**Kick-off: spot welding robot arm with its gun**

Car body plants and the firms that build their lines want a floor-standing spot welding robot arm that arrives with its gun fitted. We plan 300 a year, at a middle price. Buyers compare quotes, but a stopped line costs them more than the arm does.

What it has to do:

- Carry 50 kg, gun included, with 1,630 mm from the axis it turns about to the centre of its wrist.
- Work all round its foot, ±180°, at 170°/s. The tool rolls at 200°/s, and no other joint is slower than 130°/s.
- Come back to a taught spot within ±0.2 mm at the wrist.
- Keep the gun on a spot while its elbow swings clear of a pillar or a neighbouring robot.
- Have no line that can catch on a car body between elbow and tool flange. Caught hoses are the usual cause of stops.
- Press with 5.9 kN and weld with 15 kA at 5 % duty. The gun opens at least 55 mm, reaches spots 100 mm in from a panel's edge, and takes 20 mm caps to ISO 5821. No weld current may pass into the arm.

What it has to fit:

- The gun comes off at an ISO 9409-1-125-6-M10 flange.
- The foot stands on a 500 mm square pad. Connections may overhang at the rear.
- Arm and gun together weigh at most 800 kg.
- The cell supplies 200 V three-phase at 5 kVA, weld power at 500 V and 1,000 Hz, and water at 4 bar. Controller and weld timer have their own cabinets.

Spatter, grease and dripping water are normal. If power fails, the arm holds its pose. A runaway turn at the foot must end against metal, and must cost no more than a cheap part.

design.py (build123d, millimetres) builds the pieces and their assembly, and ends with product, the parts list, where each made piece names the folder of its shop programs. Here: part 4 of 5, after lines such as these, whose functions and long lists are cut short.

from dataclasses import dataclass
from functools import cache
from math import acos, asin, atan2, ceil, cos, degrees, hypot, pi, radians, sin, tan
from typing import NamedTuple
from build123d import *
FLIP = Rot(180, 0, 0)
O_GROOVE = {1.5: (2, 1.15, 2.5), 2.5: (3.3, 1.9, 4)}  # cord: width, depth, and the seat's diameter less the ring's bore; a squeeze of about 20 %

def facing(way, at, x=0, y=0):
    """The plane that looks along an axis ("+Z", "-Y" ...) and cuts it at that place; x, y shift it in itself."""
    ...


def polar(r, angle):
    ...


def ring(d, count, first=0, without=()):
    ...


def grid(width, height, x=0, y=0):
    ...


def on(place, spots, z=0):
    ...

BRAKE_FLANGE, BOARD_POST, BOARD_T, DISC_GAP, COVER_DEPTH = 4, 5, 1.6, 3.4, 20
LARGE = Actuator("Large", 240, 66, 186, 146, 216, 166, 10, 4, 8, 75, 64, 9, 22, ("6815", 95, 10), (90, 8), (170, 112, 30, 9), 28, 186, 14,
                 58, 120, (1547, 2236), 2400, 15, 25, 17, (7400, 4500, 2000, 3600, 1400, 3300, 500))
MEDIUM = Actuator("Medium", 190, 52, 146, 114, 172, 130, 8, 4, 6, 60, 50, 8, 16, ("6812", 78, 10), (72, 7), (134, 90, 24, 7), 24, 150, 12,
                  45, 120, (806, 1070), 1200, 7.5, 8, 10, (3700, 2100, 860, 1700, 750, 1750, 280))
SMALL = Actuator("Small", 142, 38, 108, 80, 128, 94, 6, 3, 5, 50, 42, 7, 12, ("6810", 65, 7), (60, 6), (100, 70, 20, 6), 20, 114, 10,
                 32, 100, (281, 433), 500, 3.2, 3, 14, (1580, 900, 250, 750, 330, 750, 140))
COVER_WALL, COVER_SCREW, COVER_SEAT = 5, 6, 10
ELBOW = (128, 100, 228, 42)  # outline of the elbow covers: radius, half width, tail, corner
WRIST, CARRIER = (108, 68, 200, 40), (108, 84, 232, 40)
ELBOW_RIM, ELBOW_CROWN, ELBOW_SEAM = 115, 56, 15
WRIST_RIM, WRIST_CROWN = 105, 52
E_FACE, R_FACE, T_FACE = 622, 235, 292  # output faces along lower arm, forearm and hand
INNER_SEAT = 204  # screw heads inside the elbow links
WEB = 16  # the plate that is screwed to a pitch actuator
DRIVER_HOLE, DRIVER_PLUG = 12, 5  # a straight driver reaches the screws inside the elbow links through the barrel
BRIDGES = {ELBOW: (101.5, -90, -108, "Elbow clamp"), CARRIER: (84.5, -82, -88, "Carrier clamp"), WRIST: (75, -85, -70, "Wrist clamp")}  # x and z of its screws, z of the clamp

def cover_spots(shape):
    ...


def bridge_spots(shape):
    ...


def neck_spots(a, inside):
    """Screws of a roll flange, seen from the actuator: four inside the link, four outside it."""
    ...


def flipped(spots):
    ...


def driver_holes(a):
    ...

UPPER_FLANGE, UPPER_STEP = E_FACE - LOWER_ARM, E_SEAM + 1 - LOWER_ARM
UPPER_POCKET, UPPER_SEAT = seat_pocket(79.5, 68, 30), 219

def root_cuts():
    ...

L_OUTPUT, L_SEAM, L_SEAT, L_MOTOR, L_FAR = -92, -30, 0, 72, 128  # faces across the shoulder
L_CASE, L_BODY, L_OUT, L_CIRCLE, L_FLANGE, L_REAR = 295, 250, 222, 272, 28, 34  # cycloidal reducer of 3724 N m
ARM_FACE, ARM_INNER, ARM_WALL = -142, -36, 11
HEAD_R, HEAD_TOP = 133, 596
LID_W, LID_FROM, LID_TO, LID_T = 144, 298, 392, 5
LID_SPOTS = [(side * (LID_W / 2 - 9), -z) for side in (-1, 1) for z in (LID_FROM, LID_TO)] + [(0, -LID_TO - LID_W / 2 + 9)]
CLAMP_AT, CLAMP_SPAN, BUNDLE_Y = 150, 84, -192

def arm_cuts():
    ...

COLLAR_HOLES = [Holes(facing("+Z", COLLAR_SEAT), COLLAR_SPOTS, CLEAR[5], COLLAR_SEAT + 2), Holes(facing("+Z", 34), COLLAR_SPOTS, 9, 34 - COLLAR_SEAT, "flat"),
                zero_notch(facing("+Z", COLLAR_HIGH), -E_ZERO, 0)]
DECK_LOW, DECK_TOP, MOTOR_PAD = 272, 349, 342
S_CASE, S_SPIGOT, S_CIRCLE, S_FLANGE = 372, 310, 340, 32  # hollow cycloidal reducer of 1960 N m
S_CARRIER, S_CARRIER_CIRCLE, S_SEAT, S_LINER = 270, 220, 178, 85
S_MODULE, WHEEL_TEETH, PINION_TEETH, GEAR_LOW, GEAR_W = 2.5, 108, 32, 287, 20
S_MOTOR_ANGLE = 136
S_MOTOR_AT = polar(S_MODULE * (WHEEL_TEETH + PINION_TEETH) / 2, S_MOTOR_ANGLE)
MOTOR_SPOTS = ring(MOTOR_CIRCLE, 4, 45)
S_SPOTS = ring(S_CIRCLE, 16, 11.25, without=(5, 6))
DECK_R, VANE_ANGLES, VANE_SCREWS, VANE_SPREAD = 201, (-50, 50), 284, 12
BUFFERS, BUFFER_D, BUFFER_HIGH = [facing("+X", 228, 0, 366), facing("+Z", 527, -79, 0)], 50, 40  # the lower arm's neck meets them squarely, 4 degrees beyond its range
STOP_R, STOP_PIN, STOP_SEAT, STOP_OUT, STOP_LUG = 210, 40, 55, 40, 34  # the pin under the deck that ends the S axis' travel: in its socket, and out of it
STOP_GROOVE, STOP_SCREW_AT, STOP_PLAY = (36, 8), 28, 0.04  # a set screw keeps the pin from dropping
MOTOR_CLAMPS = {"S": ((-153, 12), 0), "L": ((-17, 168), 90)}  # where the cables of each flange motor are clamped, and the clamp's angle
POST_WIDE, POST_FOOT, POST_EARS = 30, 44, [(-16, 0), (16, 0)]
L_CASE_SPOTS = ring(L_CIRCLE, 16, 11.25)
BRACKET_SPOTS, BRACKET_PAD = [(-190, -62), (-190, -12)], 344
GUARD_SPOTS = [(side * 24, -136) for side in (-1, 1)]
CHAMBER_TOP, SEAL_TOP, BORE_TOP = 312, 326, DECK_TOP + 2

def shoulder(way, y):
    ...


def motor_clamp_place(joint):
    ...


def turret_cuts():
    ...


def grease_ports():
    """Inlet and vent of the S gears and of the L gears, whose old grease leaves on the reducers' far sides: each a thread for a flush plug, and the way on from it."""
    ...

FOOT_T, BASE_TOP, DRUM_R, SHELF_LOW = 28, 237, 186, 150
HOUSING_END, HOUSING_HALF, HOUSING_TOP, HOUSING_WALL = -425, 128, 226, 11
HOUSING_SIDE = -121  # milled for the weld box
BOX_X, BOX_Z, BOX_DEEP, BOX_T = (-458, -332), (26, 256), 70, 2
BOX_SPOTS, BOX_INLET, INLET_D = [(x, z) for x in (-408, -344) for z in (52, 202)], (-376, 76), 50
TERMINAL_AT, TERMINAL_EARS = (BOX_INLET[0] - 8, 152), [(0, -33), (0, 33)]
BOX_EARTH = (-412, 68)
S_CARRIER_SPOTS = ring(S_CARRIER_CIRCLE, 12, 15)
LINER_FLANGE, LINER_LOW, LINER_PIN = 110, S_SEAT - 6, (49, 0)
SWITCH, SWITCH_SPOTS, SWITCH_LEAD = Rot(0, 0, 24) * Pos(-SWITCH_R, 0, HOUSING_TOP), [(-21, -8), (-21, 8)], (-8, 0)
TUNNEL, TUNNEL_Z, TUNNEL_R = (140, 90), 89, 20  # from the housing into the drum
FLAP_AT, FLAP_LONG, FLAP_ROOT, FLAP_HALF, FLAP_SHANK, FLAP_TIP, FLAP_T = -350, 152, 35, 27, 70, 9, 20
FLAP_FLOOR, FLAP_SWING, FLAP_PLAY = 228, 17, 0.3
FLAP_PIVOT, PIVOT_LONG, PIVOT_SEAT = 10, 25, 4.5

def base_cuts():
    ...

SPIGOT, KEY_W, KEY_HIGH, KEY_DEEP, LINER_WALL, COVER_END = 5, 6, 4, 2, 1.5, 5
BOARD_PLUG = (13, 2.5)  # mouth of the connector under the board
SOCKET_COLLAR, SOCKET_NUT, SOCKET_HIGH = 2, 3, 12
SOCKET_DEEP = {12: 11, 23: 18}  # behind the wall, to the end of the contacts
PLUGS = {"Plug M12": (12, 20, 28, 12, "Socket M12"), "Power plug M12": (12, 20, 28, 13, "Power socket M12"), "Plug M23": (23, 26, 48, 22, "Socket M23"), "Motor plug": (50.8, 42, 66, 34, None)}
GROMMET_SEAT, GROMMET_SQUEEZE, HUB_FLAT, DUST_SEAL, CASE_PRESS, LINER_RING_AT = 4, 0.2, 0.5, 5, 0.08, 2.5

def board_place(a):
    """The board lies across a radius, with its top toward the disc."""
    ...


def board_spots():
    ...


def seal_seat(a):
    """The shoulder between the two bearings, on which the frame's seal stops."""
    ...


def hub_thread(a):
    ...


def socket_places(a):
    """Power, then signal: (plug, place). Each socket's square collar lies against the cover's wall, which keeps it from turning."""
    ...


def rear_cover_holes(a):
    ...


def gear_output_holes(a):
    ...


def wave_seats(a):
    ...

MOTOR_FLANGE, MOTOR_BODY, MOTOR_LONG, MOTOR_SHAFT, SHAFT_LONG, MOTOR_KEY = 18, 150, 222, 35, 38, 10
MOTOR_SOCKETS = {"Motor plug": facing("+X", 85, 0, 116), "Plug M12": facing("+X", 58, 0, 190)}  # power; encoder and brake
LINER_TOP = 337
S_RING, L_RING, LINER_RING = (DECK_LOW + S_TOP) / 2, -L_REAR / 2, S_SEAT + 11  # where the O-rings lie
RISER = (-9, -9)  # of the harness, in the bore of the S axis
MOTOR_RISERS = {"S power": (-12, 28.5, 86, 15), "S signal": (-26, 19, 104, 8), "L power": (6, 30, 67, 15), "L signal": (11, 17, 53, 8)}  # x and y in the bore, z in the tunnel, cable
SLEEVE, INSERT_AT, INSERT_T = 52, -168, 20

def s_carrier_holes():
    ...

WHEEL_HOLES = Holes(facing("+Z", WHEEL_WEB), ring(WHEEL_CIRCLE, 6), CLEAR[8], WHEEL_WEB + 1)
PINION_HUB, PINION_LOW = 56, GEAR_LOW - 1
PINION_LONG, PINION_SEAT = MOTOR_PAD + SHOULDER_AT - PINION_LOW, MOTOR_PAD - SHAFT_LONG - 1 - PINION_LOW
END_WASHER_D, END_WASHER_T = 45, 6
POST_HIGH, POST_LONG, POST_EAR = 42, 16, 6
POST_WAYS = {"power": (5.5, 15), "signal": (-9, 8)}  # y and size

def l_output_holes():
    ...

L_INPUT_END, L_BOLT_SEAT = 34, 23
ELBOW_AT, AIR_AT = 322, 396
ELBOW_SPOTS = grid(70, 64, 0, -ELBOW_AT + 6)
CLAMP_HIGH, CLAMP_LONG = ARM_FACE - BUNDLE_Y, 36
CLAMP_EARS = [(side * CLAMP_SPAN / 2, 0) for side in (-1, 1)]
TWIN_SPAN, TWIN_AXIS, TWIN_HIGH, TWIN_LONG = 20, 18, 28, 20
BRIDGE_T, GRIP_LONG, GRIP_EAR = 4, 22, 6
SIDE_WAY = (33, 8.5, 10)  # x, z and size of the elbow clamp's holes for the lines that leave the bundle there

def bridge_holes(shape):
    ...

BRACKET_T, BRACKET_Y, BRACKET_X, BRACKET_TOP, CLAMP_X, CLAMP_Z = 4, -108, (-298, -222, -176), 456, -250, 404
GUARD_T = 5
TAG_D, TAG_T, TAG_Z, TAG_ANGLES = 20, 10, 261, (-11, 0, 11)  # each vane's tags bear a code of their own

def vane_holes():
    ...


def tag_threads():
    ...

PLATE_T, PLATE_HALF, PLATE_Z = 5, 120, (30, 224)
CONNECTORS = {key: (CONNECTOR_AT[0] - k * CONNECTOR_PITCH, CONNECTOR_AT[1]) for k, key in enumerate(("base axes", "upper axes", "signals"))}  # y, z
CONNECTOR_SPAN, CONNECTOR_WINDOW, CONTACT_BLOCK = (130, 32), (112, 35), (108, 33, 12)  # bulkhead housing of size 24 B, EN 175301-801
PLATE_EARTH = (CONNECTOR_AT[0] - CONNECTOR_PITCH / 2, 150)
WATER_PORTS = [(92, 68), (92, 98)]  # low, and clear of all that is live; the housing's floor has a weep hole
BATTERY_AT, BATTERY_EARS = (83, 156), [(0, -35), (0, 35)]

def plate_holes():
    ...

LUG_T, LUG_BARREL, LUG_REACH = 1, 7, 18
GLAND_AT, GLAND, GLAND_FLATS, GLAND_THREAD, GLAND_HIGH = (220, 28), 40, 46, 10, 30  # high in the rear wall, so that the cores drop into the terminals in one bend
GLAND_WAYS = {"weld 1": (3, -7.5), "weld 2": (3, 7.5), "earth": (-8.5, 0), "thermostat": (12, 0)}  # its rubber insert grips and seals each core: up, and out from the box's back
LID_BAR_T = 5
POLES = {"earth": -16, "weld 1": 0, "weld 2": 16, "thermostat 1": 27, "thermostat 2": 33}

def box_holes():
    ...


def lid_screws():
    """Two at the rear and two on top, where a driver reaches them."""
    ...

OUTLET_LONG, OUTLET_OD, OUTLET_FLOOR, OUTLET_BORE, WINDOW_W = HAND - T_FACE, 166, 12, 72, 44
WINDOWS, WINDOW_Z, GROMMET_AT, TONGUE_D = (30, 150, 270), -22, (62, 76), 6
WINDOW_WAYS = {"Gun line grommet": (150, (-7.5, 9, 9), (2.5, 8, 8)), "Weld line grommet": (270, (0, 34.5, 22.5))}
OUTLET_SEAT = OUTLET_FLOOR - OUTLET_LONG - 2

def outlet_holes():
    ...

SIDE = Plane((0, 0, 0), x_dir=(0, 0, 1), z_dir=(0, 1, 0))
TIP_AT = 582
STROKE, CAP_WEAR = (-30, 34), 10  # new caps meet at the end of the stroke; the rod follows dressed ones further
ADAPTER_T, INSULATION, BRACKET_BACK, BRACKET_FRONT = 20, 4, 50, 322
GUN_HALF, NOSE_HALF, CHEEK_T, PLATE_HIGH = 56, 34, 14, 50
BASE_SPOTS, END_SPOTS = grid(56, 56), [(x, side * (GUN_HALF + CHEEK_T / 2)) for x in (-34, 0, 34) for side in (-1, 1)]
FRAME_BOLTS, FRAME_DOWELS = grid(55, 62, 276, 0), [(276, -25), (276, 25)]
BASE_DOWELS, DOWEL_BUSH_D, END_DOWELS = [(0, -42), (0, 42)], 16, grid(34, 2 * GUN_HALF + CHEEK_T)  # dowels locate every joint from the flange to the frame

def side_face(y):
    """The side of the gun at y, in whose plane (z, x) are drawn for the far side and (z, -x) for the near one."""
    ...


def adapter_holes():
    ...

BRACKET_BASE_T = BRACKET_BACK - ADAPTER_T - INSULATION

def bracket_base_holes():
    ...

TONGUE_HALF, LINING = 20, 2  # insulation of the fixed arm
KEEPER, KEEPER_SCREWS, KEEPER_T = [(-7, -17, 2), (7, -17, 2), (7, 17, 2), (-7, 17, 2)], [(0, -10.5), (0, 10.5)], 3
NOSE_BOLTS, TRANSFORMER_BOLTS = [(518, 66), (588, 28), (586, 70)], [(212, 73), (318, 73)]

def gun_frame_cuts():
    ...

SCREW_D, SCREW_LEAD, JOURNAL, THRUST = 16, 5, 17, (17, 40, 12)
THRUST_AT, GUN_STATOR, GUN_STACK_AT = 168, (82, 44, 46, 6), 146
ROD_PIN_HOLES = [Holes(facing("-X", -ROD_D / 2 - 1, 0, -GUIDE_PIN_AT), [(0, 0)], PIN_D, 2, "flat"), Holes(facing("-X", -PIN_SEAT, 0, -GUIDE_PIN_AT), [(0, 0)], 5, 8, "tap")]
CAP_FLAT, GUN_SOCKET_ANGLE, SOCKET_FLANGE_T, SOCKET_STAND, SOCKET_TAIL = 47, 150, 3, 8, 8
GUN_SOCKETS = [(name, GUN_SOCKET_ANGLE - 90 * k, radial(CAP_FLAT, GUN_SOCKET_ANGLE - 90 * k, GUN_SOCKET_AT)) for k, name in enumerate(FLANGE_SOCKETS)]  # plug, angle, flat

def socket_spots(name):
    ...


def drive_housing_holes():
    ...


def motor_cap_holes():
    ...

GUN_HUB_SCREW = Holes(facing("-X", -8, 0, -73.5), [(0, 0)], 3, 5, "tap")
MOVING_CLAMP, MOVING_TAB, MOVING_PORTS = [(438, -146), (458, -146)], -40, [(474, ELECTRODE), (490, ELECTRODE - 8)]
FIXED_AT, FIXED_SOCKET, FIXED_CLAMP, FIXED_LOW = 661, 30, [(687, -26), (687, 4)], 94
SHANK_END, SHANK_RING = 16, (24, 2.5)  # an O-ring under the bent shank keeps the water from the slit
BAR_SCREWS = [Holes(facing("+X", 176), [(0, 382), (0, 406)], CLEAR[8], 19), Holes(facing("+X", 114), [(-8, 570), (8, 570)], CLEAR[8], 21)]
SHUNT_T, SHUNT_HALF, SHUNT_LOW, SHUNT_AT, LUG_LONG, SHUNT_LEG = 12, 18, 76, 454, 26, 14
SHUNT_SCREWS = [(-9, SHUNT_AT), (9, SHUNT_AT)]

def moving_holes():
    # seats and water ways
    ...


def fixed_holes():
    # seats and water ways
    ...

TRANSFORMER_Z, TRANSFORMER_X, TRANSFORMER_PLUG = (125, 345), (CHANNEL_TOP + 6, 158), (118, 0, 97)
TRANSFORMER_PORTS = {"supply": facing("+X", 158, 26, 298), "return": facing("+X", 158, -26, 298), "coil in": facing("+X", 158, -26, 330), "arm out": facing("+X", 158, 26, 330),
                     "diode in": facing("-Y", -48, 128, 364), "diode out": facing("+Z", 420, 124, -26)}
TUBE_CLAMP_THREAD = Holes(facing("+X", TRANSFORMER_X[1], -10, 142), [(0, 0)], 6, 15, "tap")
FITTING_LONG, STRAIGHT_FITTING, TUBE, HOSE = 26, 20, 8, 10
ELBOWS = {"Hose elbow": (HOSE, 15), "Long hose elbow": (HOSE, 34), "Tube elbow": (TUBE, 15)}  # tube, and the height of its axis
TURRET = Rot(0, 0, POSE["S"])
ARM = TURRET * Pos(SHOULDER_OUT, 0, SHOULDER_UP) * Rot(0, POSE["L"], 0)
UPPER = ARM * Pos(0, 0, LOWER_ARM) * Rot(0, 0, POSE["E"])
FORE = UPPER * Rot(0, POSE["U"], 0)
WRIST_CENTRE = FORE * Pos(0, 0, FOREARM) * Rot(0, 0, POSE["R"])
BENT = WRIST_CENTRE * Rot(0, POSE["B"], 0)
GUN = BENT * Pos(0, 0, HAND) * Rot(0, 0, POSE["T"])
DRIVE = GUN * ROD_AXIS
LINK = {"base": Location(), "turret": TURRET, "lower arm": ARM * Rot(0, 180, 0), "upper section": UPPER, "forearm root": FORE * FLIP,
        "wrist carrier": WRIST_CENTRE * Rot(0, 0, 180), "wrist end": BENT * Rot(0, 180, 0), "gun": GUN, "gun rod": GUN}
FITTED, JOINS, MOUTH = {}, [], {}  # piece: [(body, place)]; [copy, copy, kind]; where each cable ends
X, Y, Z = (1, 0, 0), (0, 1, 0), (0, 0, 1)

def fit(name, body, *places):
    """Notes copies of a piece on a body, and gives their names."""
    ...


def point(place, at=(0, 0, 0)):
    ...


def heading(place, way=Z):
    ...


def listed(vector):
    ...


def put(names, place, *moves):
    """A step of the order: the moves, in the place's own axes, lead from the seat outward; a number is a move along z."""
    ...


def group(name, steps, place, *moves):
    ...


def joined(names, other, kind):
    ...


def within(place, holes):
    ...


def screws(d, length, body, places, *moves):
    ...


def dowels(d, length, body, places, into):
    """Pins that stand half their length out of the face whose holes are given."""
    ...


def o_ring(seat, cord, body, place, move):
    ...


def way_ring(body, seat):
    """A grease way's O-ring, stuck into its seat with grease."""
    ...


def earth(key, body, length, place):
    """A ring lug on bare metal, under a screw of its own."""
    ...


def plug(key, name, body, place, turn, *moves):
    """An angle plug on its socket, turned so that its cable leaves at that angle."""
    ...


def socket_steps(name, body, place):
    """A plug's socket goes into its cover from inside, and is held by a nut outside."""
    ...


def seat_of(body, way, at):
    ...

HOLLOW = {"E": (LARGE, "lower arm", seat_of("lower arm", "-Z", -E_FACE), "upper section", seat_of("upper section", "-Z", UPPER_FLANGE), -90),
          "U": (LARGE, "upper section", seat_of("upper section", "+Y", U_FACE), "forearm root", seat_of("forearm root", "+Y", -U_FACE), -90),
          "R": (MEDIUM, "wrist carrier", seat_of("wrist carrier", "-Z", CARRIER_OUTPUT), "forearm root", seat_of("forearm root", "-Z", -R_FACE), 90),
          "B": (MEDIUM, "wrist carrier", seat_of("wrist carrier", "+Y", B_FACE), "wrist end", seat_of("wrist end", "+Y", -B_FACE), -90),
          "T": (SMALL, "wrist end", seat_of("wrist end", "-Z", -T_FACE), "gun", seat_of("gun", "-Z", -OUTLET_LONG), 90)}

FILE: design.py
PLUG_TURN = {"E": (-152, 152), "U": (-152, 152), "R": (18, -18), "B": (-152, 152), "T": (60, -60)}  # power, signal
GUN_PLUG_TURN = (180, 90)
MOTORS, GEARS = {}, {}  # joint: [stator, rotor]; joint: [input, output]


def hollow_actuator(joint, link):
    """The steps that build an actuator on the bench and screw it into its link."""
    a, body, at, driven, flange, clock = HOLLOW[joint]
    rotor, out, rear, (_, _, wide) = f"{joint} rotor", flange * FLIP, at * Rot(0, 0, clock), a.bearing

    def part(name, carrier=body, place=at):
        return fit(f"{a.name} {name}", carrier, place)

    def bearing(z):
        return part("bearing outer ring", body, at * Pos(0, 0, z)) + part("bearing inner ring", rotor, at * Pos(0, 0, z))

    frame, shaft, stator, magnets = part("actuator frame"), part("hollow shaft", rotor), part("stator", body, at * Pos(0, 0, a.stack_front)), part("rotor", rotor)
    front, back = bearing(a.bearing_front - wide), bearing(a.bearing_back)
    hub, cap, cover = part("encoder hub", rotor), part("output cap", driven, out), part("rear cover", body, rear)
    gear = part("gear case") + part("gear output", driven, out) + part("wave generator", rotor)
    for outer, inner in (front, back):
        joined([outer], frame, "press")
        joined([inner], shaft, "press")
    MOTORS[joint], GEARS[joint] = stator + magnets, [gear[2], gear[0] if joint == "R" else gear[1]]
    set_screw, sockets = at * hub_thread(a).places[0] * Pos(0, 0, -HUB_FLAT), [(name, rear * place) for name, place in socket_places(a)]
    brake = part("brake", body, rear)
    # Both gear seals open toward the grease, and the shaft goes in through a fitting sleeve. The leads are joined to the sockets
    # while the cover lies beside the brake, and their slack is laid round the encoder as it goes on; the lead's passage is sealed.
    # The front bearing is pressed onto the shaft by its inner ring, and the two drop into the frame, which is warmed to 70 C.
    # The rear bearing is pressed by both rings at once, with the shaft's front end on the anvil. The liner's O-ring is greased.
    bench = [{"put": frame},
             put(joined(part("shaft seal", body, at * Pos(0, 0, seal_seat(a))), frame, "press"), at, 60),
             *group(f"{joint} shaft", [{"put": shaft}, put(front, at, -150)], at, 200), put(back, at, -150),
             put(part("key", rotor), at, (6, 0, 0), -120),
             put(joined(stator, frame, "glue"), at, -120), put(magnets, at, -120),
             put(brake + part("brake disc", rotor), at, -80),
             put(joined(part("dust seal", body, at * Pos(0, 0, a.brake_back)), brake, "press"), at, -40),
             put(part("snap ring", rotor), at, -40), put(hub, at, -40), put(fit("Set screw M3 x 4", rotor, set_screw), set_screw, 90),
             put(fit("Encoder board", body, rear * board_place(a)), at, -40),
             screws(2.5, 6, body, on(rear * board_place(a), board_spots(), BOARD_T)),
             put(joined(part("encoder disc", rotor), hub, "glue"), at, -30),
             *group(f"{joint} cover", [{"put": cover}, o_ring(a.liner + O_GROOVE[1.5][2], 1.5, body, at * Pos(0, 0, a.back + LINER_RING_AT), -30),
                                       *(step for name, place in sockets for step in socket_steps(name, body, place))], at, -40),
             screws(a.small_screw, 5 * ceil((COVER_DEPTH + a.dome + BRAKE_FLANGE + 2 * a.small_screw) / 5), body, within(rear, rear_cover_holes(a)["screws"])),
             o_ring(a.out, 1.5, body, at * Pos(0, 0, SPIGOT / 2 - a.gear), 80),
             put(gear, at, 90),
             screws(a.screw, 5 * a.screw + 5, body, on(at, ring(a.circle, 4), a.grip - a.gear)),
             screws(a.small_screw, a.wave_screw, rotor, within(at, wave_seats(a))),
             *group(f"{joint} cap", [{"put": cap}, put(joined(part("shaft seal", driven, out * Pos(0, 0, a.seal[1] - a.cap) * FLIP), cap, "press"), at, -30),
                                     o_ring(a.spline + 4, 1.5, driven, out * Pos(0, 0, -a.cap / 2), -30), put(joined(part("liner", driven, out), cap, "glue"), at, -40)], at, 200),
             put(joined(part("harness grommet", body, at * Pos(0, 0, a.back - GROMMET_SEAT) * FLIP), cover, "press"), at, -20)]
    late = joint in ("R", "T")  # their plugs stand out beyond the frame, and go on through the link's cover opening
    plugs = [plug(f"{joint} {kind}", name, body, place, turn, *[SOCKET_HIGH + 2, (*polar(120, turn), 0)] * late) for kind, (name, place), turn in zip(("power", "signal"), sockets, PLUG_TURN[joint])]
    return [dowels(a.dowel, 2 * a.dowel, body, on(at, [polar(a.circle / 2, 15)], a.seat), link),
            *group(f"{joint} actuator", bench if late else bench + plugs, at, 260),
            screws(a.screw, int(7.5 * a.screw), body, on(at, a.mount_spots, a.grip - a.gear)), *plugs * late]


def driven_link(body, link, place, *moves):
    """A link gets the dowels for its actuators' outputs on the bench, so that the press bears on no crossed roller bearing; then it goes on."""
    pins = [dowels(a.dowel, 2 * a.dowel, body, on(flange, gear_output_holes(a)[1].spots), link) for a, _, _, driven, flange, _ in HOLLOW.values() if driven == body]
    return group(f"{link[0]} with dowels", [{"put": link}, *pins], place, *moves)


def flange_screws(joint, length, spots, grip, *moves):
    """The screws that hold the next link on an actuator's output; those of a roll flange come in by the moves, and have washers."""
    a, _, _, driven, flange, _ = HOLLOW[joint]
    places = [p * FLIP for p in on(flange, spots, -grip)]
    return put(fit(f"Flange screw M{a.screw} x {length}", driven, *places), places[0], *moves) if moves else screws(a.screw, length, driven, places)


def driver_plugs(body, a, link):
    """They close the holes for the driver, in the middle of the barrel's wall."""
    places = [LINK[body] * Pos(x, y, ((ELBOW[0] - 7) ** 2 - (abs(x) - DRIVER_HOLE / 2) ** 2) ** 0.5) for x, y in driver_holes(a).spots]
    return put(joined(fit("Blanking plug", body, *places), link, "press"), LINK[body], 40)


def flange_motor(joint, body, at, shaft_at, turns):
    """A servo motor, and the steps that fasten and connect it; its flange is bedded in liquid sealant."""
    MOTORS[joint] = fit("Servo motor", body, at) + fit("Servo motor shaft", f"{joint} rotor", shaft_at)
    return [screws(12, 35, body, on(at, MOTOR_SPOTS, MOTOR_FLANGE), 240),
            *(plug(f"{joint} {kind}", name, body, at * face.location, turn) for kind, (name, face), turn in zip(("power", "signal"), MOTOR_SOCKETS.items(), turns))]


def base_steps():
    base, here, cuts = fit("Base", "base", Location()), Location(), base_cuts()
    rear, side = (seat_of("base", *where) for where in (("-X", HOUSING_END), ("-Y", HOUSING_SIDE)))
    battery, ports = rear * Pos(BATTERY_AT[0], -BATTERY_AT[1]) * FLIP, on(rear, flipped(WATER_PORTS), PLATE_T)
    connectors, (gland,) = [at * Rot(0, 0, 90) for at in on(rear, flipped(CONNECTORS.values()), PLATE_T)], within(side, box_holes()["gland"])
    plate = [{"put": fit("Connector plate", "base", rear)}, put(fit("Water port", "base", *ports), rear, 60),
             *(put(fit(f"Connector {key}", "base", at), rear, 60) for key, at in zip(CONNECTORS, connectors)), screws(4, 8, "base", [p for c in connectors for p in on(c, grid(*CONNECTOR_SPAN), 4)]),
             put(fit("Battery", "base", battery), battery, 40), screws(4, 8, "base", on(battery, BATTERY_EARS, 3)),
             *earth("plate earth", "base", 6, rear * Pos(PLATE_EARTH[0], -PLATE_EARTH[1]) * Rot(0, 0, 90) * FLIP)]
    terminals, box, lid = side * Pos(*TERMINAL_AT, BOX_T), fit("Weld box", "base", side), fit("Box lid", "base", side)
    ends = fit("Box end", "base", *(side * Plane.XZ.offset(-y).location for y in (BOX_Z[0] + BOX_T, BOX_Z[1])))  # seal welded all round, and ground flush
    holes, drain = [within(side, group) for group in lid_screws()], cuts["grease drain"].places[0]
    bar = side * Plane.XZ.offset(-BOX_Z[1] - BOX_T - LID_BAR_T).location
    nuts = [[p * Pos(0, 0, -BOX_T) * FLIP for p in places] for places in holes]
    return [{"put": base},
            put(joined(fit("Cable insert", "base", here), base, "press"), here, (-300, 0, 0)),
            *group("connector plate", plate, rear, 80), screws(6, 16, "base", within(rear, plate_holes()["screws"])),
            *group("weld box", [{"put": box}, put(joined(ends, box, "weld"), side, 80),
                                *(put(joined(fit("Clinch nut M4", "base", *places), wall, "press"), places[0], 20) for places, wall in zip(nuts, (box, ends[1:])))], side, 120),
            screws(6, 12, "base", within(side, box_holes()["back"]), 120), *earth("box earth", "base", 12, side * Pos(*BOX_EARTH, BOX_T) * Rot(0, 0, 90)),
            put(joined(fit("Inlet grommet", "base", side * Pos(*BOX_INLET, BOX_T)), base, "press"), side, 120),
            put(fit("Terminal block", "base", terminals), side, 120), screws(4, 16, "base", on(terminals, TERMINAL_EARS, 4)),
            put(fit("Gland", "base", gland), gland, 40), put(fit("Gland nut", "base", gland * Pos(0, 0, -BOX_T - 5)), gland, -8, (0, -90, 0)),
            *group("box lid", [{"put": lid}, put(joined(fit("Lid gasket", "base", side), lid, "glue"), side, -40)], side, 60),
            screws(4, 8, "base", [p * Pos(0, 0, BOX_T) for p in holes[0]]),
            put(fit("Lid bar", "base", bar), here, 30), screws(4, 12, "base", [p * Pos(0, 0, BOX_T + LID_BAR_T) for p in holes[1]]),
            put(fit("Zone switch", "base", SWITCH), here, 60), screws(4, 16, "base", on(SWITCH, SWITCH_SPOTS, 8)),
            put(fit("Stop flap", "flap", Pos(FLAP_AT, 0, FLAP_FLOOR)), here, 40), put(fit("Pivot screw", "base", Pos(FLAP_AT, 0, FLAP_FLOOR - PIVOT_SEAT + PIVOT_LONG)), here, 60),
            put(fit("Pipe plug", "base", drain * Pos(0, 0, -2)), drain, 40), way_ring("base", cuts["ring seat"]),
            dowels(5, 10, "base", on(here, [LINER_PIN], LINER_LOW), base),
            *group("S liner", [{"put": fit("S liner", "base", here)}, o_ring(S_LINER, 1.5, "base", Pos(0, 0, LINER_RING), 200)], here, 200)]


def vane_steps(zone, at):
    tags = [p for holes in tag_threads() for p in within(at, holes)]
    return [put(fit("Zone vane", "turret", at), at, (120, 0, 0)), *(screws(6, 12, "turret", [p * Pos(0, 0, -0.2) for p in within(at, hole)]) for hole in vane_holes()),
            *(step for p in tags for step in (put(fit(f"Zone tag {zone}", "turret", p), p, 20), screws(4, 10, "turret", [p * Pos(0, 0, TAG_T / 2)], 40)))]


def bundle_clamp(body, place, *moves):
    clamp, axis = fit("Bundle clamp", body, place), place * Pos(0, 0, CLAMP_HIGH) * Rot(90, 0, 0)
    return group(f"{body} clamp", [{"put": clamp}, put(joined(fit("Clamp wrap", body, axis), clamp, "press"), axis, 60)], place, *moves)

def turret_steps():
    turret, here, cuts = fit("Turret", "turret", TURRET), TURRET, turret_cuts()
    meshed, motor = TURRET * Rot(0, 0, S_MOTOR_ANGLE), TURRET * Pos(*S_MOTOR_AT, MOTOR_PAD)
    phase = Rot(0, 0, S_MOTOR_ANGLE + 180 + 180 / PINION_TEETH)
    pinion_at = TURRET * Pos(*S_MOTOR_AT, PINION_LOW) * phase
    reducer = fit("S reducer carrier", "base", Location()) + fit("S reducer case", "turret", here) + fit("S reducer input", "S input", meshed)
    wheel, pinion = fit("S wheel", "S input", meshed * Pos(0, 0, GEAR_LOW)), fit("S pinion", "S rotor", pinion_at)
    GEARS["S"], GEARS["S pinion"] = [reducer[2], reducer[1]], pinion + wheel
    keeper = here * cuts["stop screw"].places[0] * Pos(0, 0, STOP_GROOVE[0] / 2 + 12 - STOP_LUG)
    # Both reducers get their dowels on the bench. The S carrier's is pushed in from a bridge that is screwed to the carrier, which spares the main bearings.
    bench = [{"put": turret}, put(joined(fit("Bore grommet", "turret", here), turret, "press"), here, -100),
             put(joined(fit("S seal", "turret", here * Pos(0, 0, SEAL_TOP) * FLIP), turret, "press"), here, -80),
             put(fit("Stop pin", "turret", here * Pos(STOP_R, 0, DECK_LOW)), here, -80), put(fit("Set screw M8 x 12", "turret", keeper), keeper, 60),
             *group("S reducer", [{"put": reducer}, dowels(12, 24, "base", s_carrier_holes()[1].places, reducer[:1]),
                                  dowels(12, 24, "turret", on(here, [cuts["S dowel"].spot], DECK_LOW), reducer[1:]),
                                  o_ring(S_SPIGOT, 2.5, "turret", here * Pos(0, 0, S_RING), 40),
                                  put(wheel, here, 40), screws(8, 20, "S input", within(meshed * Pos(0, 0, GEAR_LOW), WHEEL_HOLES))], here, -80),
             screws(12, 35, "turret", [p * FLIP for p in on(here, S_SPOTS, DECK_LOW - S_FLANGE + 13)], 120)]
    s_motor = flange_motor("S", "turret", motor * Rot(0, 0, 180), motor * phase, (-52, 0))
    l_at, l_motor_at = here * shoulder("-Y", 0).location, here * shoulder("+Y", L_MOTOR).location
    l_out = seat_of("lower arm", "-Y", L_OUTPUT) * Pos(0, 0, L_OUTPUT)
    l_reducer = fit("L reducer case", "turret", l_at) + fit("L reducer output", "lower arm", l_out) + fit("L reducer input", "L rotor", l_at)
    GEARS["L"] = [l_reducer[2], l_reducer[1]]
    l_motor = flange_motor("L", "turret", l_motor_at * Rot(0, 0, 180), l_motor_at, (150, 180))
    guard, clamp = here * shoulder("+Y", L_FAR).location, here * facing("+Y", BRACKET_Y, CLAMP_X, -CLAMP_Z).location * Rot(0, 0, 90)
    posts = [here * motor_clamp_place(joint) for joint in MOTOR_CLAMPS]
    return [*group("turret", bench, here, 220),
            screws(16, 50, "base", [p * FLIP for p in on(Location(), S_CARRIER_SPOTS, SHELF_LOW)], 220),
            *group("S motor", [{"put": MOTORS["S"]}, put(pinion, here, -60), put(fit("End washer", "S rotor", pinion_at), here, -40),
                               screws(10, 25, "S rotor", [pinion_at * Pos(0, 0, PINION_SEAT - END_WASHER_T) * FLIP])], here, 450), *s_motor,
            *group("L reducer", [{"put": l_reducer[:2]}, dowels(10, 20, "turret", on(l_at * FLIP, [cuts["L dowel"].spot]), l_reducer[:1]),
                                 dowels(12, 24, "lower arm", within(l_out, l_output_holes()[1]), l_reducer[1:]),
                                 o_ring(L_BODY, 2.5, "turret", l_at * Pos(0, 0, L_RING), -40)], l_at, 320),
            screws(12, 45, "turret", on(l_at, L_CASE_SPOTS, L_FLANGE), 220),
            *group("L motor", [{"put": MOTORS["L"]}, put(l_reducer[2:], l_at, 60), screws(10, 75, "L rotor", [l_at * Pos(0, 0, L_BOLT_SEAT)])], l_motor_at, 250), *l_motor,
            *(put(fit("Pipe plug", "turret", *(p * Pos(0, 0, -2) for p in within(here, port))), here * port.face.location, 240) for port, _ in grease_ports()),
            put(fit("Motor guard", "turret", guard), guard, 250), screws(8, 16, "turret", on(guard, GUARD_SPOTS, GUARD_T), 250),
            *(put(fit("Buffer", "turret", here * face.location), here * face.location, 30) for face in BUFFERS),
            *(step for zone, angle in zip("AB", VANE_ANGLES) for step in vane_steps(zone, here * Rot(0, 0, angle))),
            *(step for at in posts for step in (put(fit("Motor cable clamp", "turret", at), here, 20), screws(5, 16, "turret", on(at, POST_EARS, POST_EAR)))),
            put(fit("Cable bracket", "turret", here), here, 300), screws(8, 16, "turret", on(here, BRACKET_SPOTS, BRACKET_PAD + BRACKET_T), 300),
            *bundle_clamp("turret", clamp, 30, (-300, 0, 0)), screws(8, 30, "turret", on(clamp, CLAMP_EARS, 16), 60),
            put(fit("Nut M8", "turret", *(p * FLIP for p in on(clamp, CLAMP_EARS, -BRACKET_T))), clamp, -40)]


def cover_steps(name, body, shape, rim):
    """The harness is clamped on its bridge, and then the cover goes on."""
    at, (*_, middle, clamp) = seat_of(body, "-Y", -rim), BRIDGES[shape]
    return [put(fit(f"{name} bridge", body, at), at, 60), screws(5, 12, body, on(at, bridge_spots(shape), BRIDGE_T)),
            put(fit(clamp, body, at * Pos(0, middle, BRIDGE_T)), at, 60), screws(4, 10, body, on(at, bridge_holes(shape)[1].spots, BRIDGE_T + GRIP_EAR)),
            put(fit(f"{name} cover", body, LINK[body] * Pos(0, -rim, 0)), at, 120), screws(COVER_SCREW, 20, body, on(at, cover_spots(shape), COVER_SEAT))]


def arm_steps():
    link = {body: fit(body.capitalize(), body, LINK[body]) for body in ("lower arm", "upper section", "forearm root", "wrist carrier", "wrist end")}
    side, collar, cuts = seat_of("lower arm", "-Y", ARM_FACE), ARM * Pos(0, 0, HEAD_TOP), arm_cuts()
    clamp = side * Pos(0, -CLAMP_AT)
    return [*group("lower arm with O-ring", [{"put": link["lower arm"]}, way_ring("lower arm", cuts["ring seat"])], side, 400),
            screws(12, 40, "lower arm", within(LINK["lower arm"], cuts["L holes"]), 200),
            put(fit("Pipe plug", "lower arm", side), side, 40),
            *hollow_actuator("E", link["lower arm"]),
            put(fit("Arm collar", "lower arm", collar), collar, 80), screws(5, 20, "lower arm", within(collar, COLLAR_HOLES[0])),
            *driven_link("upper section", link["upper section"], UPPER, 80),
            flange_screws("E", 55, neck_spots(LARGE, False), -UPPER_SEAT - UPPER_FLANGE, 76, (0, 200, 0)),
            flange_screws("E", 70, neck_spots(LARGE, True), -INNER_SEAT - UPPER_FLANGE, 72, (0, -200, 0)),
            driver_plugs("upper section", LARGE, link["upper section"]),
            *hollow_actuator("U", link["upper section"]),
            *group("forearm", [{"put": link["wrist carrier"]}, *hollow_actuator("R", link["wrist carrier"]), *driven_link("forearm root", link["forearm root"], FORE, -80),
                               flange_screws("R", 45, neck_spots(MEDIUM, False), R_FACE - INNER_SEAT, 90, (0, 200, 0)),
                               flange_screws("R", 45, neck_spots(MEDIUM, True), R_FACE - INNER_SEAT, 46, (0, -200, 0)), driver_plugs("forearm root", MEDIUM, link["forearm root"])], FORE, (0, 400, 0)),
            flange_screws("U", 35, LARGE.out_spots, WEB),
            *earth("root earth", "forearm root", 8, LINK["forearm root"] * root_cuts()["earth thread"].places[0] * Rot(0, 0, -90)),
            *hollow_actuator("B", link["wrist carrier"]),
            *driven_link("wrist end", link["wrist end"], BENT, (0, -300, 0)), flange_screws("B", 30, MEDIUM.out_spots, WEB),
            *hollow_actuator("T", link["wrist end"]),
            *driven_link("gun", fit("Cable outlet", "gun", GUN), GUN, 60), flange_screws("T", 20, SMALL.out_spots, OUTLET_SEAT + OUTLET_LONG),
            *earth("outlet earth", "gun", 6, GUN * outlet_holes()["earth thread"].places[0] * Rot(0, 0, WINDOWS[2] + 180)),
            *(put(fit(name, "gun", GUN * Rot(0, 0, angle)), GUN, 60) for name, (angle, *_) in WINDOW_WAYS.items()),
            put(fit("Arm lid", "lower arm", side), side, 200), screws(6, 12, "lower arm", on(side, LID_SPOTS, LID_T)),
            put(fit("Conduit elbow", "lower arm", side), side, 200), screws(5, 10, "lower arm", on(side, ELBOW_SPOTS, LID_T + 4)),
            put(fit("Breather", "lower arm", side * Pos(0, -AIR_AT, LID_T)), side, 200),
            *bundle_clamp("lower arm", clamp, 200), screws(8, 25, "lower arm", on(clamp, CLAMP_EARS, 16)),
            *cover_steps("Elbow", "upper section", ELBOW, ELBOW_RIM), *cover_steps("Elbow", "forearm root", ELBOW, ELBOW_RIM),
            *cover_steps("Carrier", "wrist carrier", CARRIER, WRIST_RIM), *cover_steps("Wrist", "wrist end", WRIST, WRIST_RIM)]


def fitting(key, body, place, toward=None, elbow="Hose elbow"):
    """A water fitting in its port: straight, or an elbow whose hose leaves toward that way of the gun."""
    if toward is None:
        MOUTH[key] = (body, point(place, (0, 0, STRAIGHT_FITTING)), -heading(place))
        return put(fit("Straight fitting", body, place), place, 30)
    at = Plane(place.position, x_dir=heading(GUN, toward), z_dir=heading(place)).location
    MOUTH[key] = (body, point(at, (FITTING_LONG, 0, ELBOWS[elbow][1])), -heading(at, X))
    return put(fit(elbow, body, at), place, 12)


def shunt_lug(body, place):
    return [put(fit("Shunt lug", body, place), place, 60), screws(8, 20, body, on(place, [(x, 0) for x, _ in SHUNT_SCREWS], SHUNT_T))]


TUBE_CLAMP = GUN * TUBE_CLAMP_THREAD.places[0]
GUN_LINE_CLAMP = GUN * Pos(0, 0, ADAPTER_T + INSULATION) * bracket_base_holes()["clamp thread"].places[0]


def twin_clamp(name, place):
    return [put(fit(name, "gun", place), place, 30), screws(6, 40, "gun", [place * Pos(0, 0, TWIN_HIGH)], 60)]


def gun_drive_steps(frame):
    housing, shaft, nut, rod = fit("Drive housing", "gun", DRIVE), fit("Ball screw", "gun rotor", DRIVE), fit("Ball nut", "gun rod", DRIVE), fit("Push rod", "gun rod", DRIVE)
    rings = [fit("Thrust bearing outer ring", "gun", at) + fit("Thrust bearing inner ring", "gun rotor", at) for at in (DRIVE * Pos(0, 0, THRUST_AT + k * THRUST[2]) for k in range(2))]
    case, cap, stator, rotor = fit("Motor housing", "gun", DRIVE), fit("Motor cap", "gun", DRIVE), fit("Gun stator", "gun", DRIVE * Pos(0, 0, GUN_STACK_AT)), fit("Gun rotor", "gun rotor", DRIVE)
    for outer, inner in rings:
        joined([outer], housing, "press")
        joined([inner], shaft, "press")
    MOTORS["gun"], GEARS["gun"] = stator + rotor, shaft + nut
    cuts, pin, grub = gun_frame_cuts(), DRIVE * ROD_PIN_HOLES[1].places[0], DRIVE * GUN_HUB_SCREW.places[0]
    bush, sockets = fit("Guide bush", "gun", DRIVE), [(name, DRIVE * face.location) for name, _, face in GUN_SOCKETS]
    screw = [{"put": shaft}, put(joined(fit("Stop ring", "gun rotor", DRIVE), shaft, "press"), DRIVE, 140), put(nut, DRIVE, 100)]  # the nut is run on from its mounting sleeve
    bench = [{"put": housing}, *(put(pair, DRIVE, 100) for pair in rings), put(fit("Bearing spacer", "gun", DRIVE), DRIVE, 80), *group("ball screw", screw, DRIVE, 220), put(rod, DRIVE, 60)]
    return [dowels(3, 8, "gun", within(GUN, cuts["bush dowel"]), frame), put(joined(bush, frame, "press"), DRIVE, -160),
            *group("gun drive", bench, DRIVE, -320), screws(6, 70, "gun", within(DRIVE, drive_housing_holes()["screws"]), 160),
            put(fit("Guide pin", "gun rod", pin), pin, 60), put(fit("Pipe plug", "gun", *within(GUN, cuts["pin hole"])), pin, 40),
            put(fit("Grease nipple", "gun", *within(GUN, cuts["nipple thread"])), pin, 40), put(joined(fit("Rod scraper", "gun", DRIVE), bush, "press"), DRIVE, 120),
            put(joined(rotor, shaft, "glue"), DRIVE, -140), put(fit("Lock nut", "gun rotor", DRIVE), DRIVE, -60),
            *group("gun stator", [{"put": case}, put(joined(stator, case, "glue"), DRIVE, -90)], DRIVE, -140),
            put(fit("Gun encoder", "gun", DRIVE) + fit("Gun encoder hub", "gun rotor", DRIVE), DRIVE, -40),
            put(fit("Set screw M3 x 4", "gun rotor", grub), grub, 60),
            put(cap, DRIVE, -60),
            screws(5, 100, "gun", within(DRIVE, motor_cap_holes()["screws"]), 140), screws(3, 10, "gun", within(DRIVE, motor_cap_holes()["encoder screws"])),
            *(step for name, place in sockets for step in (put(fit(name.replace("Plug", "Flange socket"), "gun", place), place, 30), screws(3, 8, "gun", on(place, socket_spots(name), SOCKET_FLANGE_T), 40))),
            *(plug(f"gun {kind}", name, "gun", place * Pos(0, 0, SOCKET_STAND), turn) for kind, (name, place), turn in zip(("power", "signal"), sockets, GUN_PLUG_TURN))], rod


def gun_steps():
    frame, moving, fixed = fit("Gun frame", "gun", GUN), fit("Moving holder", "gun rod", GUN), fit("Fixed holder", "gun", GUN)
    drive, rod = gun_drive_steps(frame)
    cup, shank, neck = fit("Rod cup", "gun rod", DRIVE), fit("Straight shank", "gun rod", DRIVE), fit("Gooseneck", "gun", GUN)
    ports, cuts, ways, holes = {k: GUN * face.location for k, face in TRANSFORMER_PORTS.items()}, gun_frame_cuts(), moving_holes(), fixed_holes()
    sides, far_nose = [GUN * side_face(side * GUN_HALF).location for side in (-1, 1)], GUN * side_face(NOSE_HALF).location
    linings, base = [GUN * SIDE.location * Pos(0, 0, z) for z in (-TONGUE_HALF - LINING, TONGUE_HALF)], GUN * Pos(0, 0, ADAPTER_T + INSULATION)
    arm = [{"put": fixed}, *(put(fit("Pipe plug", "gun", *within(GUN, holes[k])), GUN * holes[k].face.location, 40) for k in ("plugs", "rear plug", "tube plug")),
           put(fit("O-ring {} x {}".format(*SHANK_RING), "gun", GUN * facing("+X", SHANK_END + 1, 0, FIXED_AT).location), GUN, (-120, 0, 0)),
           put(joined(neck, fixed, "clamp"), GUN, (-160, 0, 0)), screws(8, 35, "gun", within(GUN, holes["clamp holes"])),
           put(joined(fit("Electrode cap", "gun", DRIVE * Pos(0, 0, TIP_AT + STROKE[1])), neck, "press"), GUN, -20),
           put(fit("Bolt sleeve", "gun", *on(GUN * SIDE.location, NOSE_BOLTS)), GUN, (0, 60, 0)),
           *(put(fit("Nose lining", "gun", at), GUN, (0, 20 * side, 0)) for at, side in zip(linings, (-1, 1)))]
    head = [{"put": moving}, put(fit("Water tube", "gun rod", DRIVE), GUN, 60), put(shank, GUN, 90),
            put(joined(fit("Electrode cap", "gun rod", DRIVE * Pos(0, 0, TIP_AT) * FLIP), shank, "press"), GUN, 20),
            *(fitting(key, "gun rod", at, (0, 0, -1), elbow) for key, at, elbow in zip(("moving in", "moving out"), within(GUN, ways["ports"]), ELBOWS)),
            *shunt_lug("gun rod", GUN * facing("+X", MOVING_TAB, 0, SHUNT_AT).location)]
    transformer = [{"put": fit("Transformer", "gun", GUN)}, *shunt_lug("gun", GUN * facing("-X", SHUNT_LOW, 0, -SHUNT_AT).location * Rot(0, 0, 180))]
    bench = [{"put": frame}, *drive, put(joined(joined(cup, rod, "glue"), moving, "clamp"), GUN, 120),
             *group("moving holder", head, GUN, 200), screws(8, 35, "gun rod", within(GUN, ways["clamp holes"])),
             *group("transformer", transformer, GUN, (160, 0, 0)), *(screws(10, 25, "gun", within(GUN, cuts[f"{k} lugs"])) for k in ("near", "far")),
             *group("fixed arm", arm, GUN, (300, 0, 0)), put(fit("Shoulder screw", "gun", *within(GUN, cuts["nose"])), GUN, (0, -160, 0)),
             put(fit("Washer M12", "gun", *on(far_nose, NOSE_BOLTS)), far_nose, 60), put(fit("Nut M12", "gun", *on(far_nose, NOSE_BOLTS, 2.5)), far_nose, 60),
             fitting("fixed out", "gun", within(GUN, holes["outlet"])[0], (0, -1, -1)), fitting("fixed in", "gun", within(GUN, holes["inlet"])[0]),
             *(fitting(key, "gun", ports[key], (0, 0, -1), "Tube elbow") for key in ("supply", "return")),
             *(fitting(key, "gun", ports[key], toward) for key, toward in (("coil in", None), ("arm out", Z), ("diode in", (-1, 0, 0)), ("diode out", X))),
             put(fit("Current bar", "gun", GUN), GUN, (120, 0, 0)), screws(8, 30, "gun", [p for h in BAR_SCREWS for p in within(GUN, h)], 120)]
    foot, adapter = fit("Bracket base", "gun", base), fit("Gun adapter", "gun", GUN)
    bracket = [{"put": foot}, put(fit("Insulating bush", "gun", *on(base, BASE_SPOTS, BRACKET_BASE_T)), GUN, 40),
               put(joined(fit("Dowel bush", "gun", *on(base, BASE_DOWELS)), foot, "press"), GUN, -40), dowels(6, 16, "gun", on(base, END_DOWELS, BRACKET_BASE_T), foot),
               put(fit("Side plate", "gun", *sides), GUN, 60), screws(8, 35, "gun", within(base, bracket_base_holes()["screws"]))]
    steps = [dowels(10, 20, "gun", within(GUN, outlet_holes()["flange dowel"]), ["Cable outlet-1"]),
             put(adapter, GUN, 60), screws(10, 25, "gun", within(GUN, adapter_holes()["screws"])), dowels(10, 32, "gun", on(GUN, BASE_DOWELS, ADAPTER_T + INSULATION / 2), adapter),
             put(fit("Insulating plate", "gun", GUN * Pos(0, 0, ADAPTER_T)), GUN, 40),
             *group("gun bracket", bracket, GUN, 80), put(fit("Washer M10", "gun", *on(base, BASE_SPOTS, BRACKET_BASE_T + 3)), GUN, 300),
             screws(10, 50, "gun", on(base, BASE_SPOTS, BRACKET_BASE_T + 5), 340),
             *group("gun", bench, GUN, 320), *twin_clamp("Tube clamp", TUBE_CLAMP), *twin_clamp("Gun line clamp", GUN_LINE_CLAMP)]
    for at in sides:
        keepers = on(at, FRAME_DOWELS, CHEEK_T)
        steps += [put(joined(fit("Pull dowel", "gun", *on(at, FRAME_DOWELS, CHEEK_T - 24)), frame, "press"), at, 120), screws(10, 30, "gun", on(at, FRAME_BOLTS, CHEEK_T)),
                  put(fit("Dowel keeper", "gun", *keepers), at, 30), screws(4, 8, "gun", [p for k in keepers for p in on(k, KEEPER_SCREWS, KEEPER_T)])]
    return steps


# The base stands on an open stand until the S reducer is screwed to it from below. Screws, set screws, ball nut and guide pin go in with thread locker.
# The harness is pulled through before the covers and lids go on, and its split grommets are closed round it; cables have no step of their own
ORDER = [*base_steps(), *turret_steps(), *arm_steps(), *gun_steps()]


# ---------------------------------------------------------------- harness
# A station of a cable is (body, point, direction).
BEND, SLEEVE_BEND, LEAD_BEND = 46, 3 * SLEEVE, 6.2
# Each line's place in the bundle, across the arm and in the plane of its bends, and its diameter. The lines that leave first lie outermost.
LANES = {"weld 1": (-10.5, -4.5, 12.5), "weld 2": (10, -4.5, 12.5), "earth": (7.5, 6.5, 9), "thermostat": (-13, 3.5, 4), "supply": (-0.5, 1.5, TUBE), "return": (-0.5, -7, TUBE),
         "gun power": (-2.5, 9.5, 7.5), "gun signal": (-9.5, 8, 6.5), "T power": (17.5, 2.5, 7.5), "T signal": (-18, 2, 6.5), "B power": (-16, 10, 7.5), "B signal": (14.5, 10, 6.5),
         "R power": (11.5, -14.5, 7.5), "R signal": (-12, -14, 6.5), "U power": (4.5, 15.5, 10), "U signal": (-6, 17, 6.5), "E power": (1.5, -18.5, 10), "E signal": (20, -8, 6.5),
         "root earth": (-19, -7.5, 5), "outlet earth": (-5, -13, 5)}
UNDER_COVER = {"upper section": -135, "forearm root": -139.5, "wrist carrier": -132.5, "wrist end": -130.5}  # y of the bundle's middle in each clamp
BLACK_CABLE, GREY_CABLE, EARTH_WIRE, BLUE_HOSE, GREY_SLEEVE = "black rubber", "#9aa0a3 plastic", "#8fb82a plastic", "#2b7fc9 plastic", "#9a9093 plastic"


def spots(body, *points, frame=None):
    """Corners of a run on one body: (x, y, z), or (x, y, z, bend radius ...)."""
    return [(body, point(frame or LINK[body], p[:3]), *p[3:]) for p in points]


def station(body, at, way, frame=None):
    return body, point(frame or LINK[body], at), heading(frame or LINK[body], way).normalized()


def turned_round(end):
    return end[0], end[1], -end[2]


def rounded(corners, radius):
    """Stations along straight runs from corner to corner, joined by bends; a corner (body, point) may add its own radius, and the body that its bend ends on."""
    ways = [(b[1] - a[1]).normalized() for a, b in zip(corners, corners[1:])]
    run = [(*corners[0][:2], ways[0])]
    for (body, p, *own), before, after in zip(corners[1:], ways, ways[1:]):
        half, r = radians(before.get_angle(after)) / 2, (*own, radius)[0]
        if half < 0.001:
            run.append((body, p, before))
            continue
        middle = [(body, p + (after - before).normalized() * r * (1 / cos(half) - 1), (before + after).normalized())] * (half > 0.4)
        run += [(body, p - before * r * tan(half), before), *middle, (own[1] if own[1:] else body, p + after * r * tan(half), after)]
    run.append((*corners[-1][:2], ways[-1]))
    return [s for s, previous in zip(run, [None, *run]) if previous is None or (s[1] - previous[1]).length > 0.5]


def between(start, end, radius, leads, *corners):
    """From one station to another: straight on from each for its lead, then by way of the corners."""
    first, last = (start[0], start[1] + start[2] * leads[0]), (end[0], end[1] - end[2] * leads[1])
    return rounded([start[:2], first, *corners, *[last] * (leads[1] > 0), end[:2]], radius)


def across(run):
    """At each station of the trunk, the way across the arm: half turned in the middle of a pitch actuator, and carried back without twist from the lower arm's clamp."""
    frames = {"lower arm": ARM, "upper section": UPPER, "forearm root": FORE, "wrist carrier": WRIST_CENTRE, "wrist end": BENT, "gun": GUN}
    sides = [heading(frames.get(body, TURRET), X) for body, *_ in run]
    for k in (nearest(body, (0, 0, 0)) for body in ("upper section", "wrist carrier")):
        sides[k] = (sides[k - 1] + sides[k + 1]).normalized()
    first, last = nearest("lower arm", (0, BUNDLE_Y, -CLAMP_AT)), nearest("gun", (0, 0, -76))
    for k, known in [*((k, k + 1) for k in range(first)[::-1]), *((k, k - 1) for k in range(last + 1, len(run)))]:
        way, before = run[k][2], run[known][2]
        sides[k] = sides[known] - (before + way) * (sides[known].dot(way) / (1 + before.dot(way)))
    return sides


def lane(key, leaves=None):
    """The stations of a line in the bundle, up to where it leaves it."""
    u, v, _ = LANES[key]
    return [(body, p + side * u + way.cross(side) * v, way) for (body, p, way), side in zip(TRUNK, SIDES)][:leaves and nearest(*leaves) + 1]


def nearest(body, at):
    """The number of the trunk's station there."""
    return min(range(len(TRUNK)), key=lambda k: (TRUNK[k][1] - point(LINK[body], at)).length)


def cable(d, finish, *runs):
    stations = [s for run in runs for s in run]
    stations = [s for s, previous in zip(stations, [None, *stations]) if previous is None or (s[1] - previous[1]).length > 0.5]
    return {"d": d, "finish": finish, "through": [[body, listed(p), listed(way)] for body, p, way in stations]}


def under_cover(body, *heights):
    return spots(body, *((0, UNDER_COVER[body], z) for z in heights))


PLATE_BACK = HOUSING_END - PLATE_T + CONTACT_BLOCK[2]
R_LEAVES = BRIDGES[CARRIER][2] + GRIP_LONG / 2 + 2  # the R motor's cables pass through the carrier's clamp, and turn back to their plugs
TURRET_CLAMP = (CLAMP_X, BRACKET_Y + CLAMP_HIGH, CLAMP_Z)
TRUNK = rounded([*spots("base", (INSERT_AT - 30, RISER[1], TUNNEL_Z), (INSERT_AT + INSERT_T, RISER[1], TUNNEL_Z), (*RISER, TUNNEL_Z, 52)),
                 *spots("turret", (*RISER, BORE_TOP), (*RISER, 404, 52), (-130, -1, 476, SLEEVE_BEND), (-338, 52, 430, 52), (-338, *TURRET_CLAMP[1:], 52), TURRET_CLAMP,
                        (-166, *TURRET_CLAMP[1:], SLEEVE_BEND), (-53, -179, 388, SLEEVE_BEND), (186, -216, 477, SLEEVE_BEND, "lower arm")),
                 *spots("lower arm", (0, BUNDLE_Y, -125, SLEEVE_BEND), (0, BUNDLE_Y, -CLAMP_AT), (0, BUNDLE_Y, 60 - ELBOW_AT), (0, BUNDLE_Y, -ELBOW_AT, CLAMP_HIGH),
                        (0, 0, -ELBOW_AT), (0, 0, 160 - E_FACE)),
                 *spots("upper section", (0, 0, -173)), *under_cover("upper section", -173, 0), *spots("upper section", (0, 0, 0)),
                 *under_cover("forearm root", 0, -175), *spots("forearm root", (0, 0, -175, 50)),
                 *spots("wrist carrier", (0, 0, -244), (0, 0, -194)), *under_cover("wrist carrier", -124, R_LEAVES, 0), *spots("wrist carrier", (0, 0, 0)),
                 *under_cover("wrist end", 0, -127), *spots("wrist end", (0, 0, -127)),
                 *spots("gun", (0, 0, -76), (0, 0, WINDOW_Z, 43), (0, -150, WINDOW_Z, 49), (124, -84, -10, 49), (*TRANSFORMER_PLUG[:2], 44, 49), TRANSFORMER_PLUG)], BEND)
SIDES = across(TRUNK)


def through_clamp(side, *heights):
    """Corners of one of the gun motor's cables, before and behind its clamp."""
    x, y, _ = point(GUN.inverse() * GUN_LINE_CLAMP, (side * TWIN_SPAN / 2, 0, TWIN_AXIS))
    return [(x, y, z) for z in heights]


# Where the two cables of a motor leave the trunk, and for each: how far it runs straight from there and into its plug, and its corners between
BRANCHES = {"E": (("lower arm", (0, ARM_FACE, -ELBOW_AT)), [(22, 50)], [(24, 60)]),
            "U": (("upper section", (0, -BEND, -173)), [(6, 20), (SIDE_WAY[0], -127.5, -150), (SIDE_WAY[0], -127.5, -50)], [(6, 30), (-SIDE_WAY[0], -127.5, -148), (-SIDE_WAY[0], -127.5, -50)]),
            "R": (("wrist carrier", (0, UNDER_COVER["wrist carrier"], R_LEAVES)), [(25, 42), (-61, -122, -50)], [(25, 42), (61, -122, -50)]),
            "B": (("wrist carrier", (0, UNDER_COVER["wrist carrier"], -BEND)), [(6, 12), (27, -140, -17)], [(5, 12), (-27, -140, -18)]),
            "T": (("wrist end", (0, UNDER_COVER["wrist end"], BEND - 127)), [(6, 83)], [(6, 83)]),
            "gun": (("gun", (0, 0, -76)), [(54, 25), (-106, 69, WINDOW_Z), *through_clamp(-1, -22, 70)],
                    [(54, 32), (-37, 17.5, WINDOW_Z), (-114, 63, WINDOW_Z), (-76, 96, -34), *through_clamp(1, -34, 127)])}

# Where each line leaves its connector in the base (y and z from its middle), and the corners by which some swing round the others
PINS = {**{f"{joint} power": ("upper axes", 0, 16 * k - 36) for k, joint in enumerate(("gun", "E", "R", "T", "U", "B"))},
        "root earth": ("upper axes", -7, -50), "outlet earth": ("upper axes", 7, -50), "L power": ("base axes", 0, -30), "S power": ("base axes", 0, 10),
        **{f"{joint} signal": ("signals", y, 14 * k - 6) for y, joints in ((-7, ("T", "R", "gun", "U")), (7, "LSEB")) for k, joint in enumerate(joints)}}
DETOURS = {"weld 2": (-320, -20, 110), "earth": (-355, -45, 120), "supply": (-300, 20, 70), "T signal": (-255, -50, 75), "B power": (-355, -65, 110), "R signal": (-230, -25, 50),
           "U power": (-235, -20, 125), "E power": (-245, 20, 90), "E signal": (-230, 5, 115), "S signal": (-275, -5, 125), "L power": (-300, 45, 90), "L signal": (-325, -30, 70)}


def detour(key):
    return spots("base", DETOURS[key]) if key in DETOURS else []

def pin(connector, y, z):
    return station("base", (PLATE_BACK, CONNECTORS[connector][0] + y, CONNECTORS[connector][1] + z), X)


def from_connector(key, run, d):
    return between(pin(*PINS[key]), run[0], 3 * d + 1, (3 * d + 6, 20), *detour(key))


def servo_cables(joint):
    """Power and signal cable, from the base's connectors through the trunk to a motor's plugs."""
    where, *ends = BRANCHES[joint]
    cables = []
    for kind, (leads, *corners) in zip(("power", "signal"), ends):
        key = f"{joint} {kind}"
        run, d = lane(key, where), LANES[key][2]
        cables.append(cable(d, BLACK_CABLE, from_connector(key, run, d), run, between(run[-1], MOUTH[key], 3 * d + 0.5, leads, *spots(where[0], *corners))))
    return cables


def actuator_leads(joint):
    """Inside the rear cover, with slack to lift it: from the stator to the power socket, and from brake and encoder to the signal socket."""
    a, body, at, _, _, clock = HOLLOW[joint]
    rear, (power, signal) = at * Rot(0, 0, clock), ((hypot(place.position.X, place.position.Y), a.dome_back + COVER_END + SOCKET_DEEP[PLUGS[name][0]]) for name, place in socket_places(a))

    def inside(r, angle, z):
        return station(body, (*polar(r, angle), z), (0, 0, -1), rear)

    def lead(finish, start, first, r, begin, socket, end, level, out):
        arc = spots(body, *((*polar(r, begin + (end - begin) * k / 3), level) for k in (1, 2)), frame=rear)
        return cable(2, finish, between(start, inside(socket[0] + out, end, socket[1]), LEAD_BEND, (first, level - socket[1]), *arc))

    rise = LEAD_BEND + 0.8
    middle = a.brake_back - rise
    return [lead("orange plastic", inside(a.lead_r, a.lead_angle, a.brake_front + 2), a.brake + 2 + rise, a.lead_r + 2, a.lead_angle, power, a.spread, middle, 0),
            lead("red plastic", inside(a.lead_r, -a.lead_angle, a.brake_back), rise, a.lead_r + 1, -a.lead_angle, signal, -a.spread, middle, -1.5),
            lead(GREY_CABLE, station(body, (*BOARD_PLUG, -1.5), X, rear * board_place(a)), 5, a.stator[0] / 2 - 2, -160, signal, -a.spread, a.brake_back - BOARD_POST + 1.5, 2.5)]


def motor_cable(joint, kind, level, leads, *corners):
    """From the connector, up the bore of the S axis beside the trunk, and through a clamp on the turret to a flange motor; it runs straight for its leads into clamp and plug."""
    key = f"{joint} {kind}"
    x, y, z, d = MOTOR_RISERS[key]
    place, outward = TURRET * motor_clamp_place(joint), 1 if joint == "L" else -1
    clamp = spots("turret", *((outward * along, POST_WAYS[kind][0], POST_HIGH) for along in (-leads[0], POST_LONG / 2 + d)), frame=place)
    run = rounded([*spots("base", (INSERT_AT - 30, y, z), (INSERT_AT + INSERT_T, y, z), (x, y, z)), *spots("turret", (x, y, LINER_TOP))], 3 * d + 0.5)
    return cable(d, BLACK_CABLE, from_connector(key, run, d), run, between(run[-1], MOUTH[key], 3 * d + 1, (level - LINER_TOP, leads[1]), *clamp, *spots("turret", *corners)))


def terminal(x, high=44, side=-1):
    """Where a wire leaves the terminal block: downward, or on the supply's side upward."""
    return station("base", (TERMINAL_AT[0] + x, HOUSING_SIDE - BOX_T - high, TERMINAL_AT[1] + side * 26), (0, 0, side))


def supply_core(key, pole, finish):
    """A core of the weld timer's cable, from the gland to its terminal."""
    (up, out), d = GLAND_WAYS[key], LANES[key][2]
    z, deep = GLAND_AT[0] + up, GLAND_AT[1] + out
    start, end = station("base", (BOX_X[0] - GLAND_HIGH, HOUSING_SIDE - deep, z), X), turned_round(terminal(POLES[pole], deep - BOX_T, 1))
    return cable(d, finish, between(start, end, 3 * d + 2, (end[1].X - start[1].X, 0)))


def base_cables():
    poles = [station("base", (HOUSING_END + 19, BATTERY_AT[0], BATTERY_AT[1] + z), X) for z in (22, 14)]
    return [motor_cable("S", "power", 397, (23, 60)), motor_cable("S", "signal", 384, (16, 36), (-205, 3, 392), (-205, 58, 424)),
            motor_cable("L", "power", 397, (70, 108)), motor_cable("L", "signal", 397, (16, 146), (-8, 216, 364)),
            *(cable(3, finish, between(pole, turned_round(pin("signals", y, 50)), 10, (lead, lead + 12))) for finish, pole, y, lead in zip(("red plastic", BLACK_CABLE), poles, (2, 10), (20, 12))),
            cable(4, BLACK_CABLE, between(station("base", (*SWITCH_LEAD, 0), (0, 0, -1), SWITCH), turned_round(pin("signals", -9, 50)), 16, (48, 60))),
            *(cable(4, EARTH_WIRE, between(turned_round(MOUTH["plate earth"]), station("base", (HOUSING_END + LUG_BARREL / 2, y - side * CONTACT_BLOCK[1] / 2, z - 30), (0, side, 0)), 13, (PLATE_EARTH[1] - LUG_REACH - z + 30, 0)))
              for side, (y, z) in ((1, CONNECTORS["base axes"]), (-1, CONNECTORS["upper axes"]))),
            cable(5, EARTH_WIRE, between(terminal(POLES["earth"], 14), MOUTH["box earth"], 16, (8, 8)))]


WELD_CORES = (("weld 1", "weld 1", BLACK_CABLE, -70), ("weld 2", "weld 2", BLACK_CABLE, -95), ("earth", "earth", EARTH_WIRE, -60), ("thermostat", "thermostat 1", GREY_CABLE, -100))  # line, pole, finish, y of its turn in the base


def gun_point(*points):
    return spots("gun", *points)
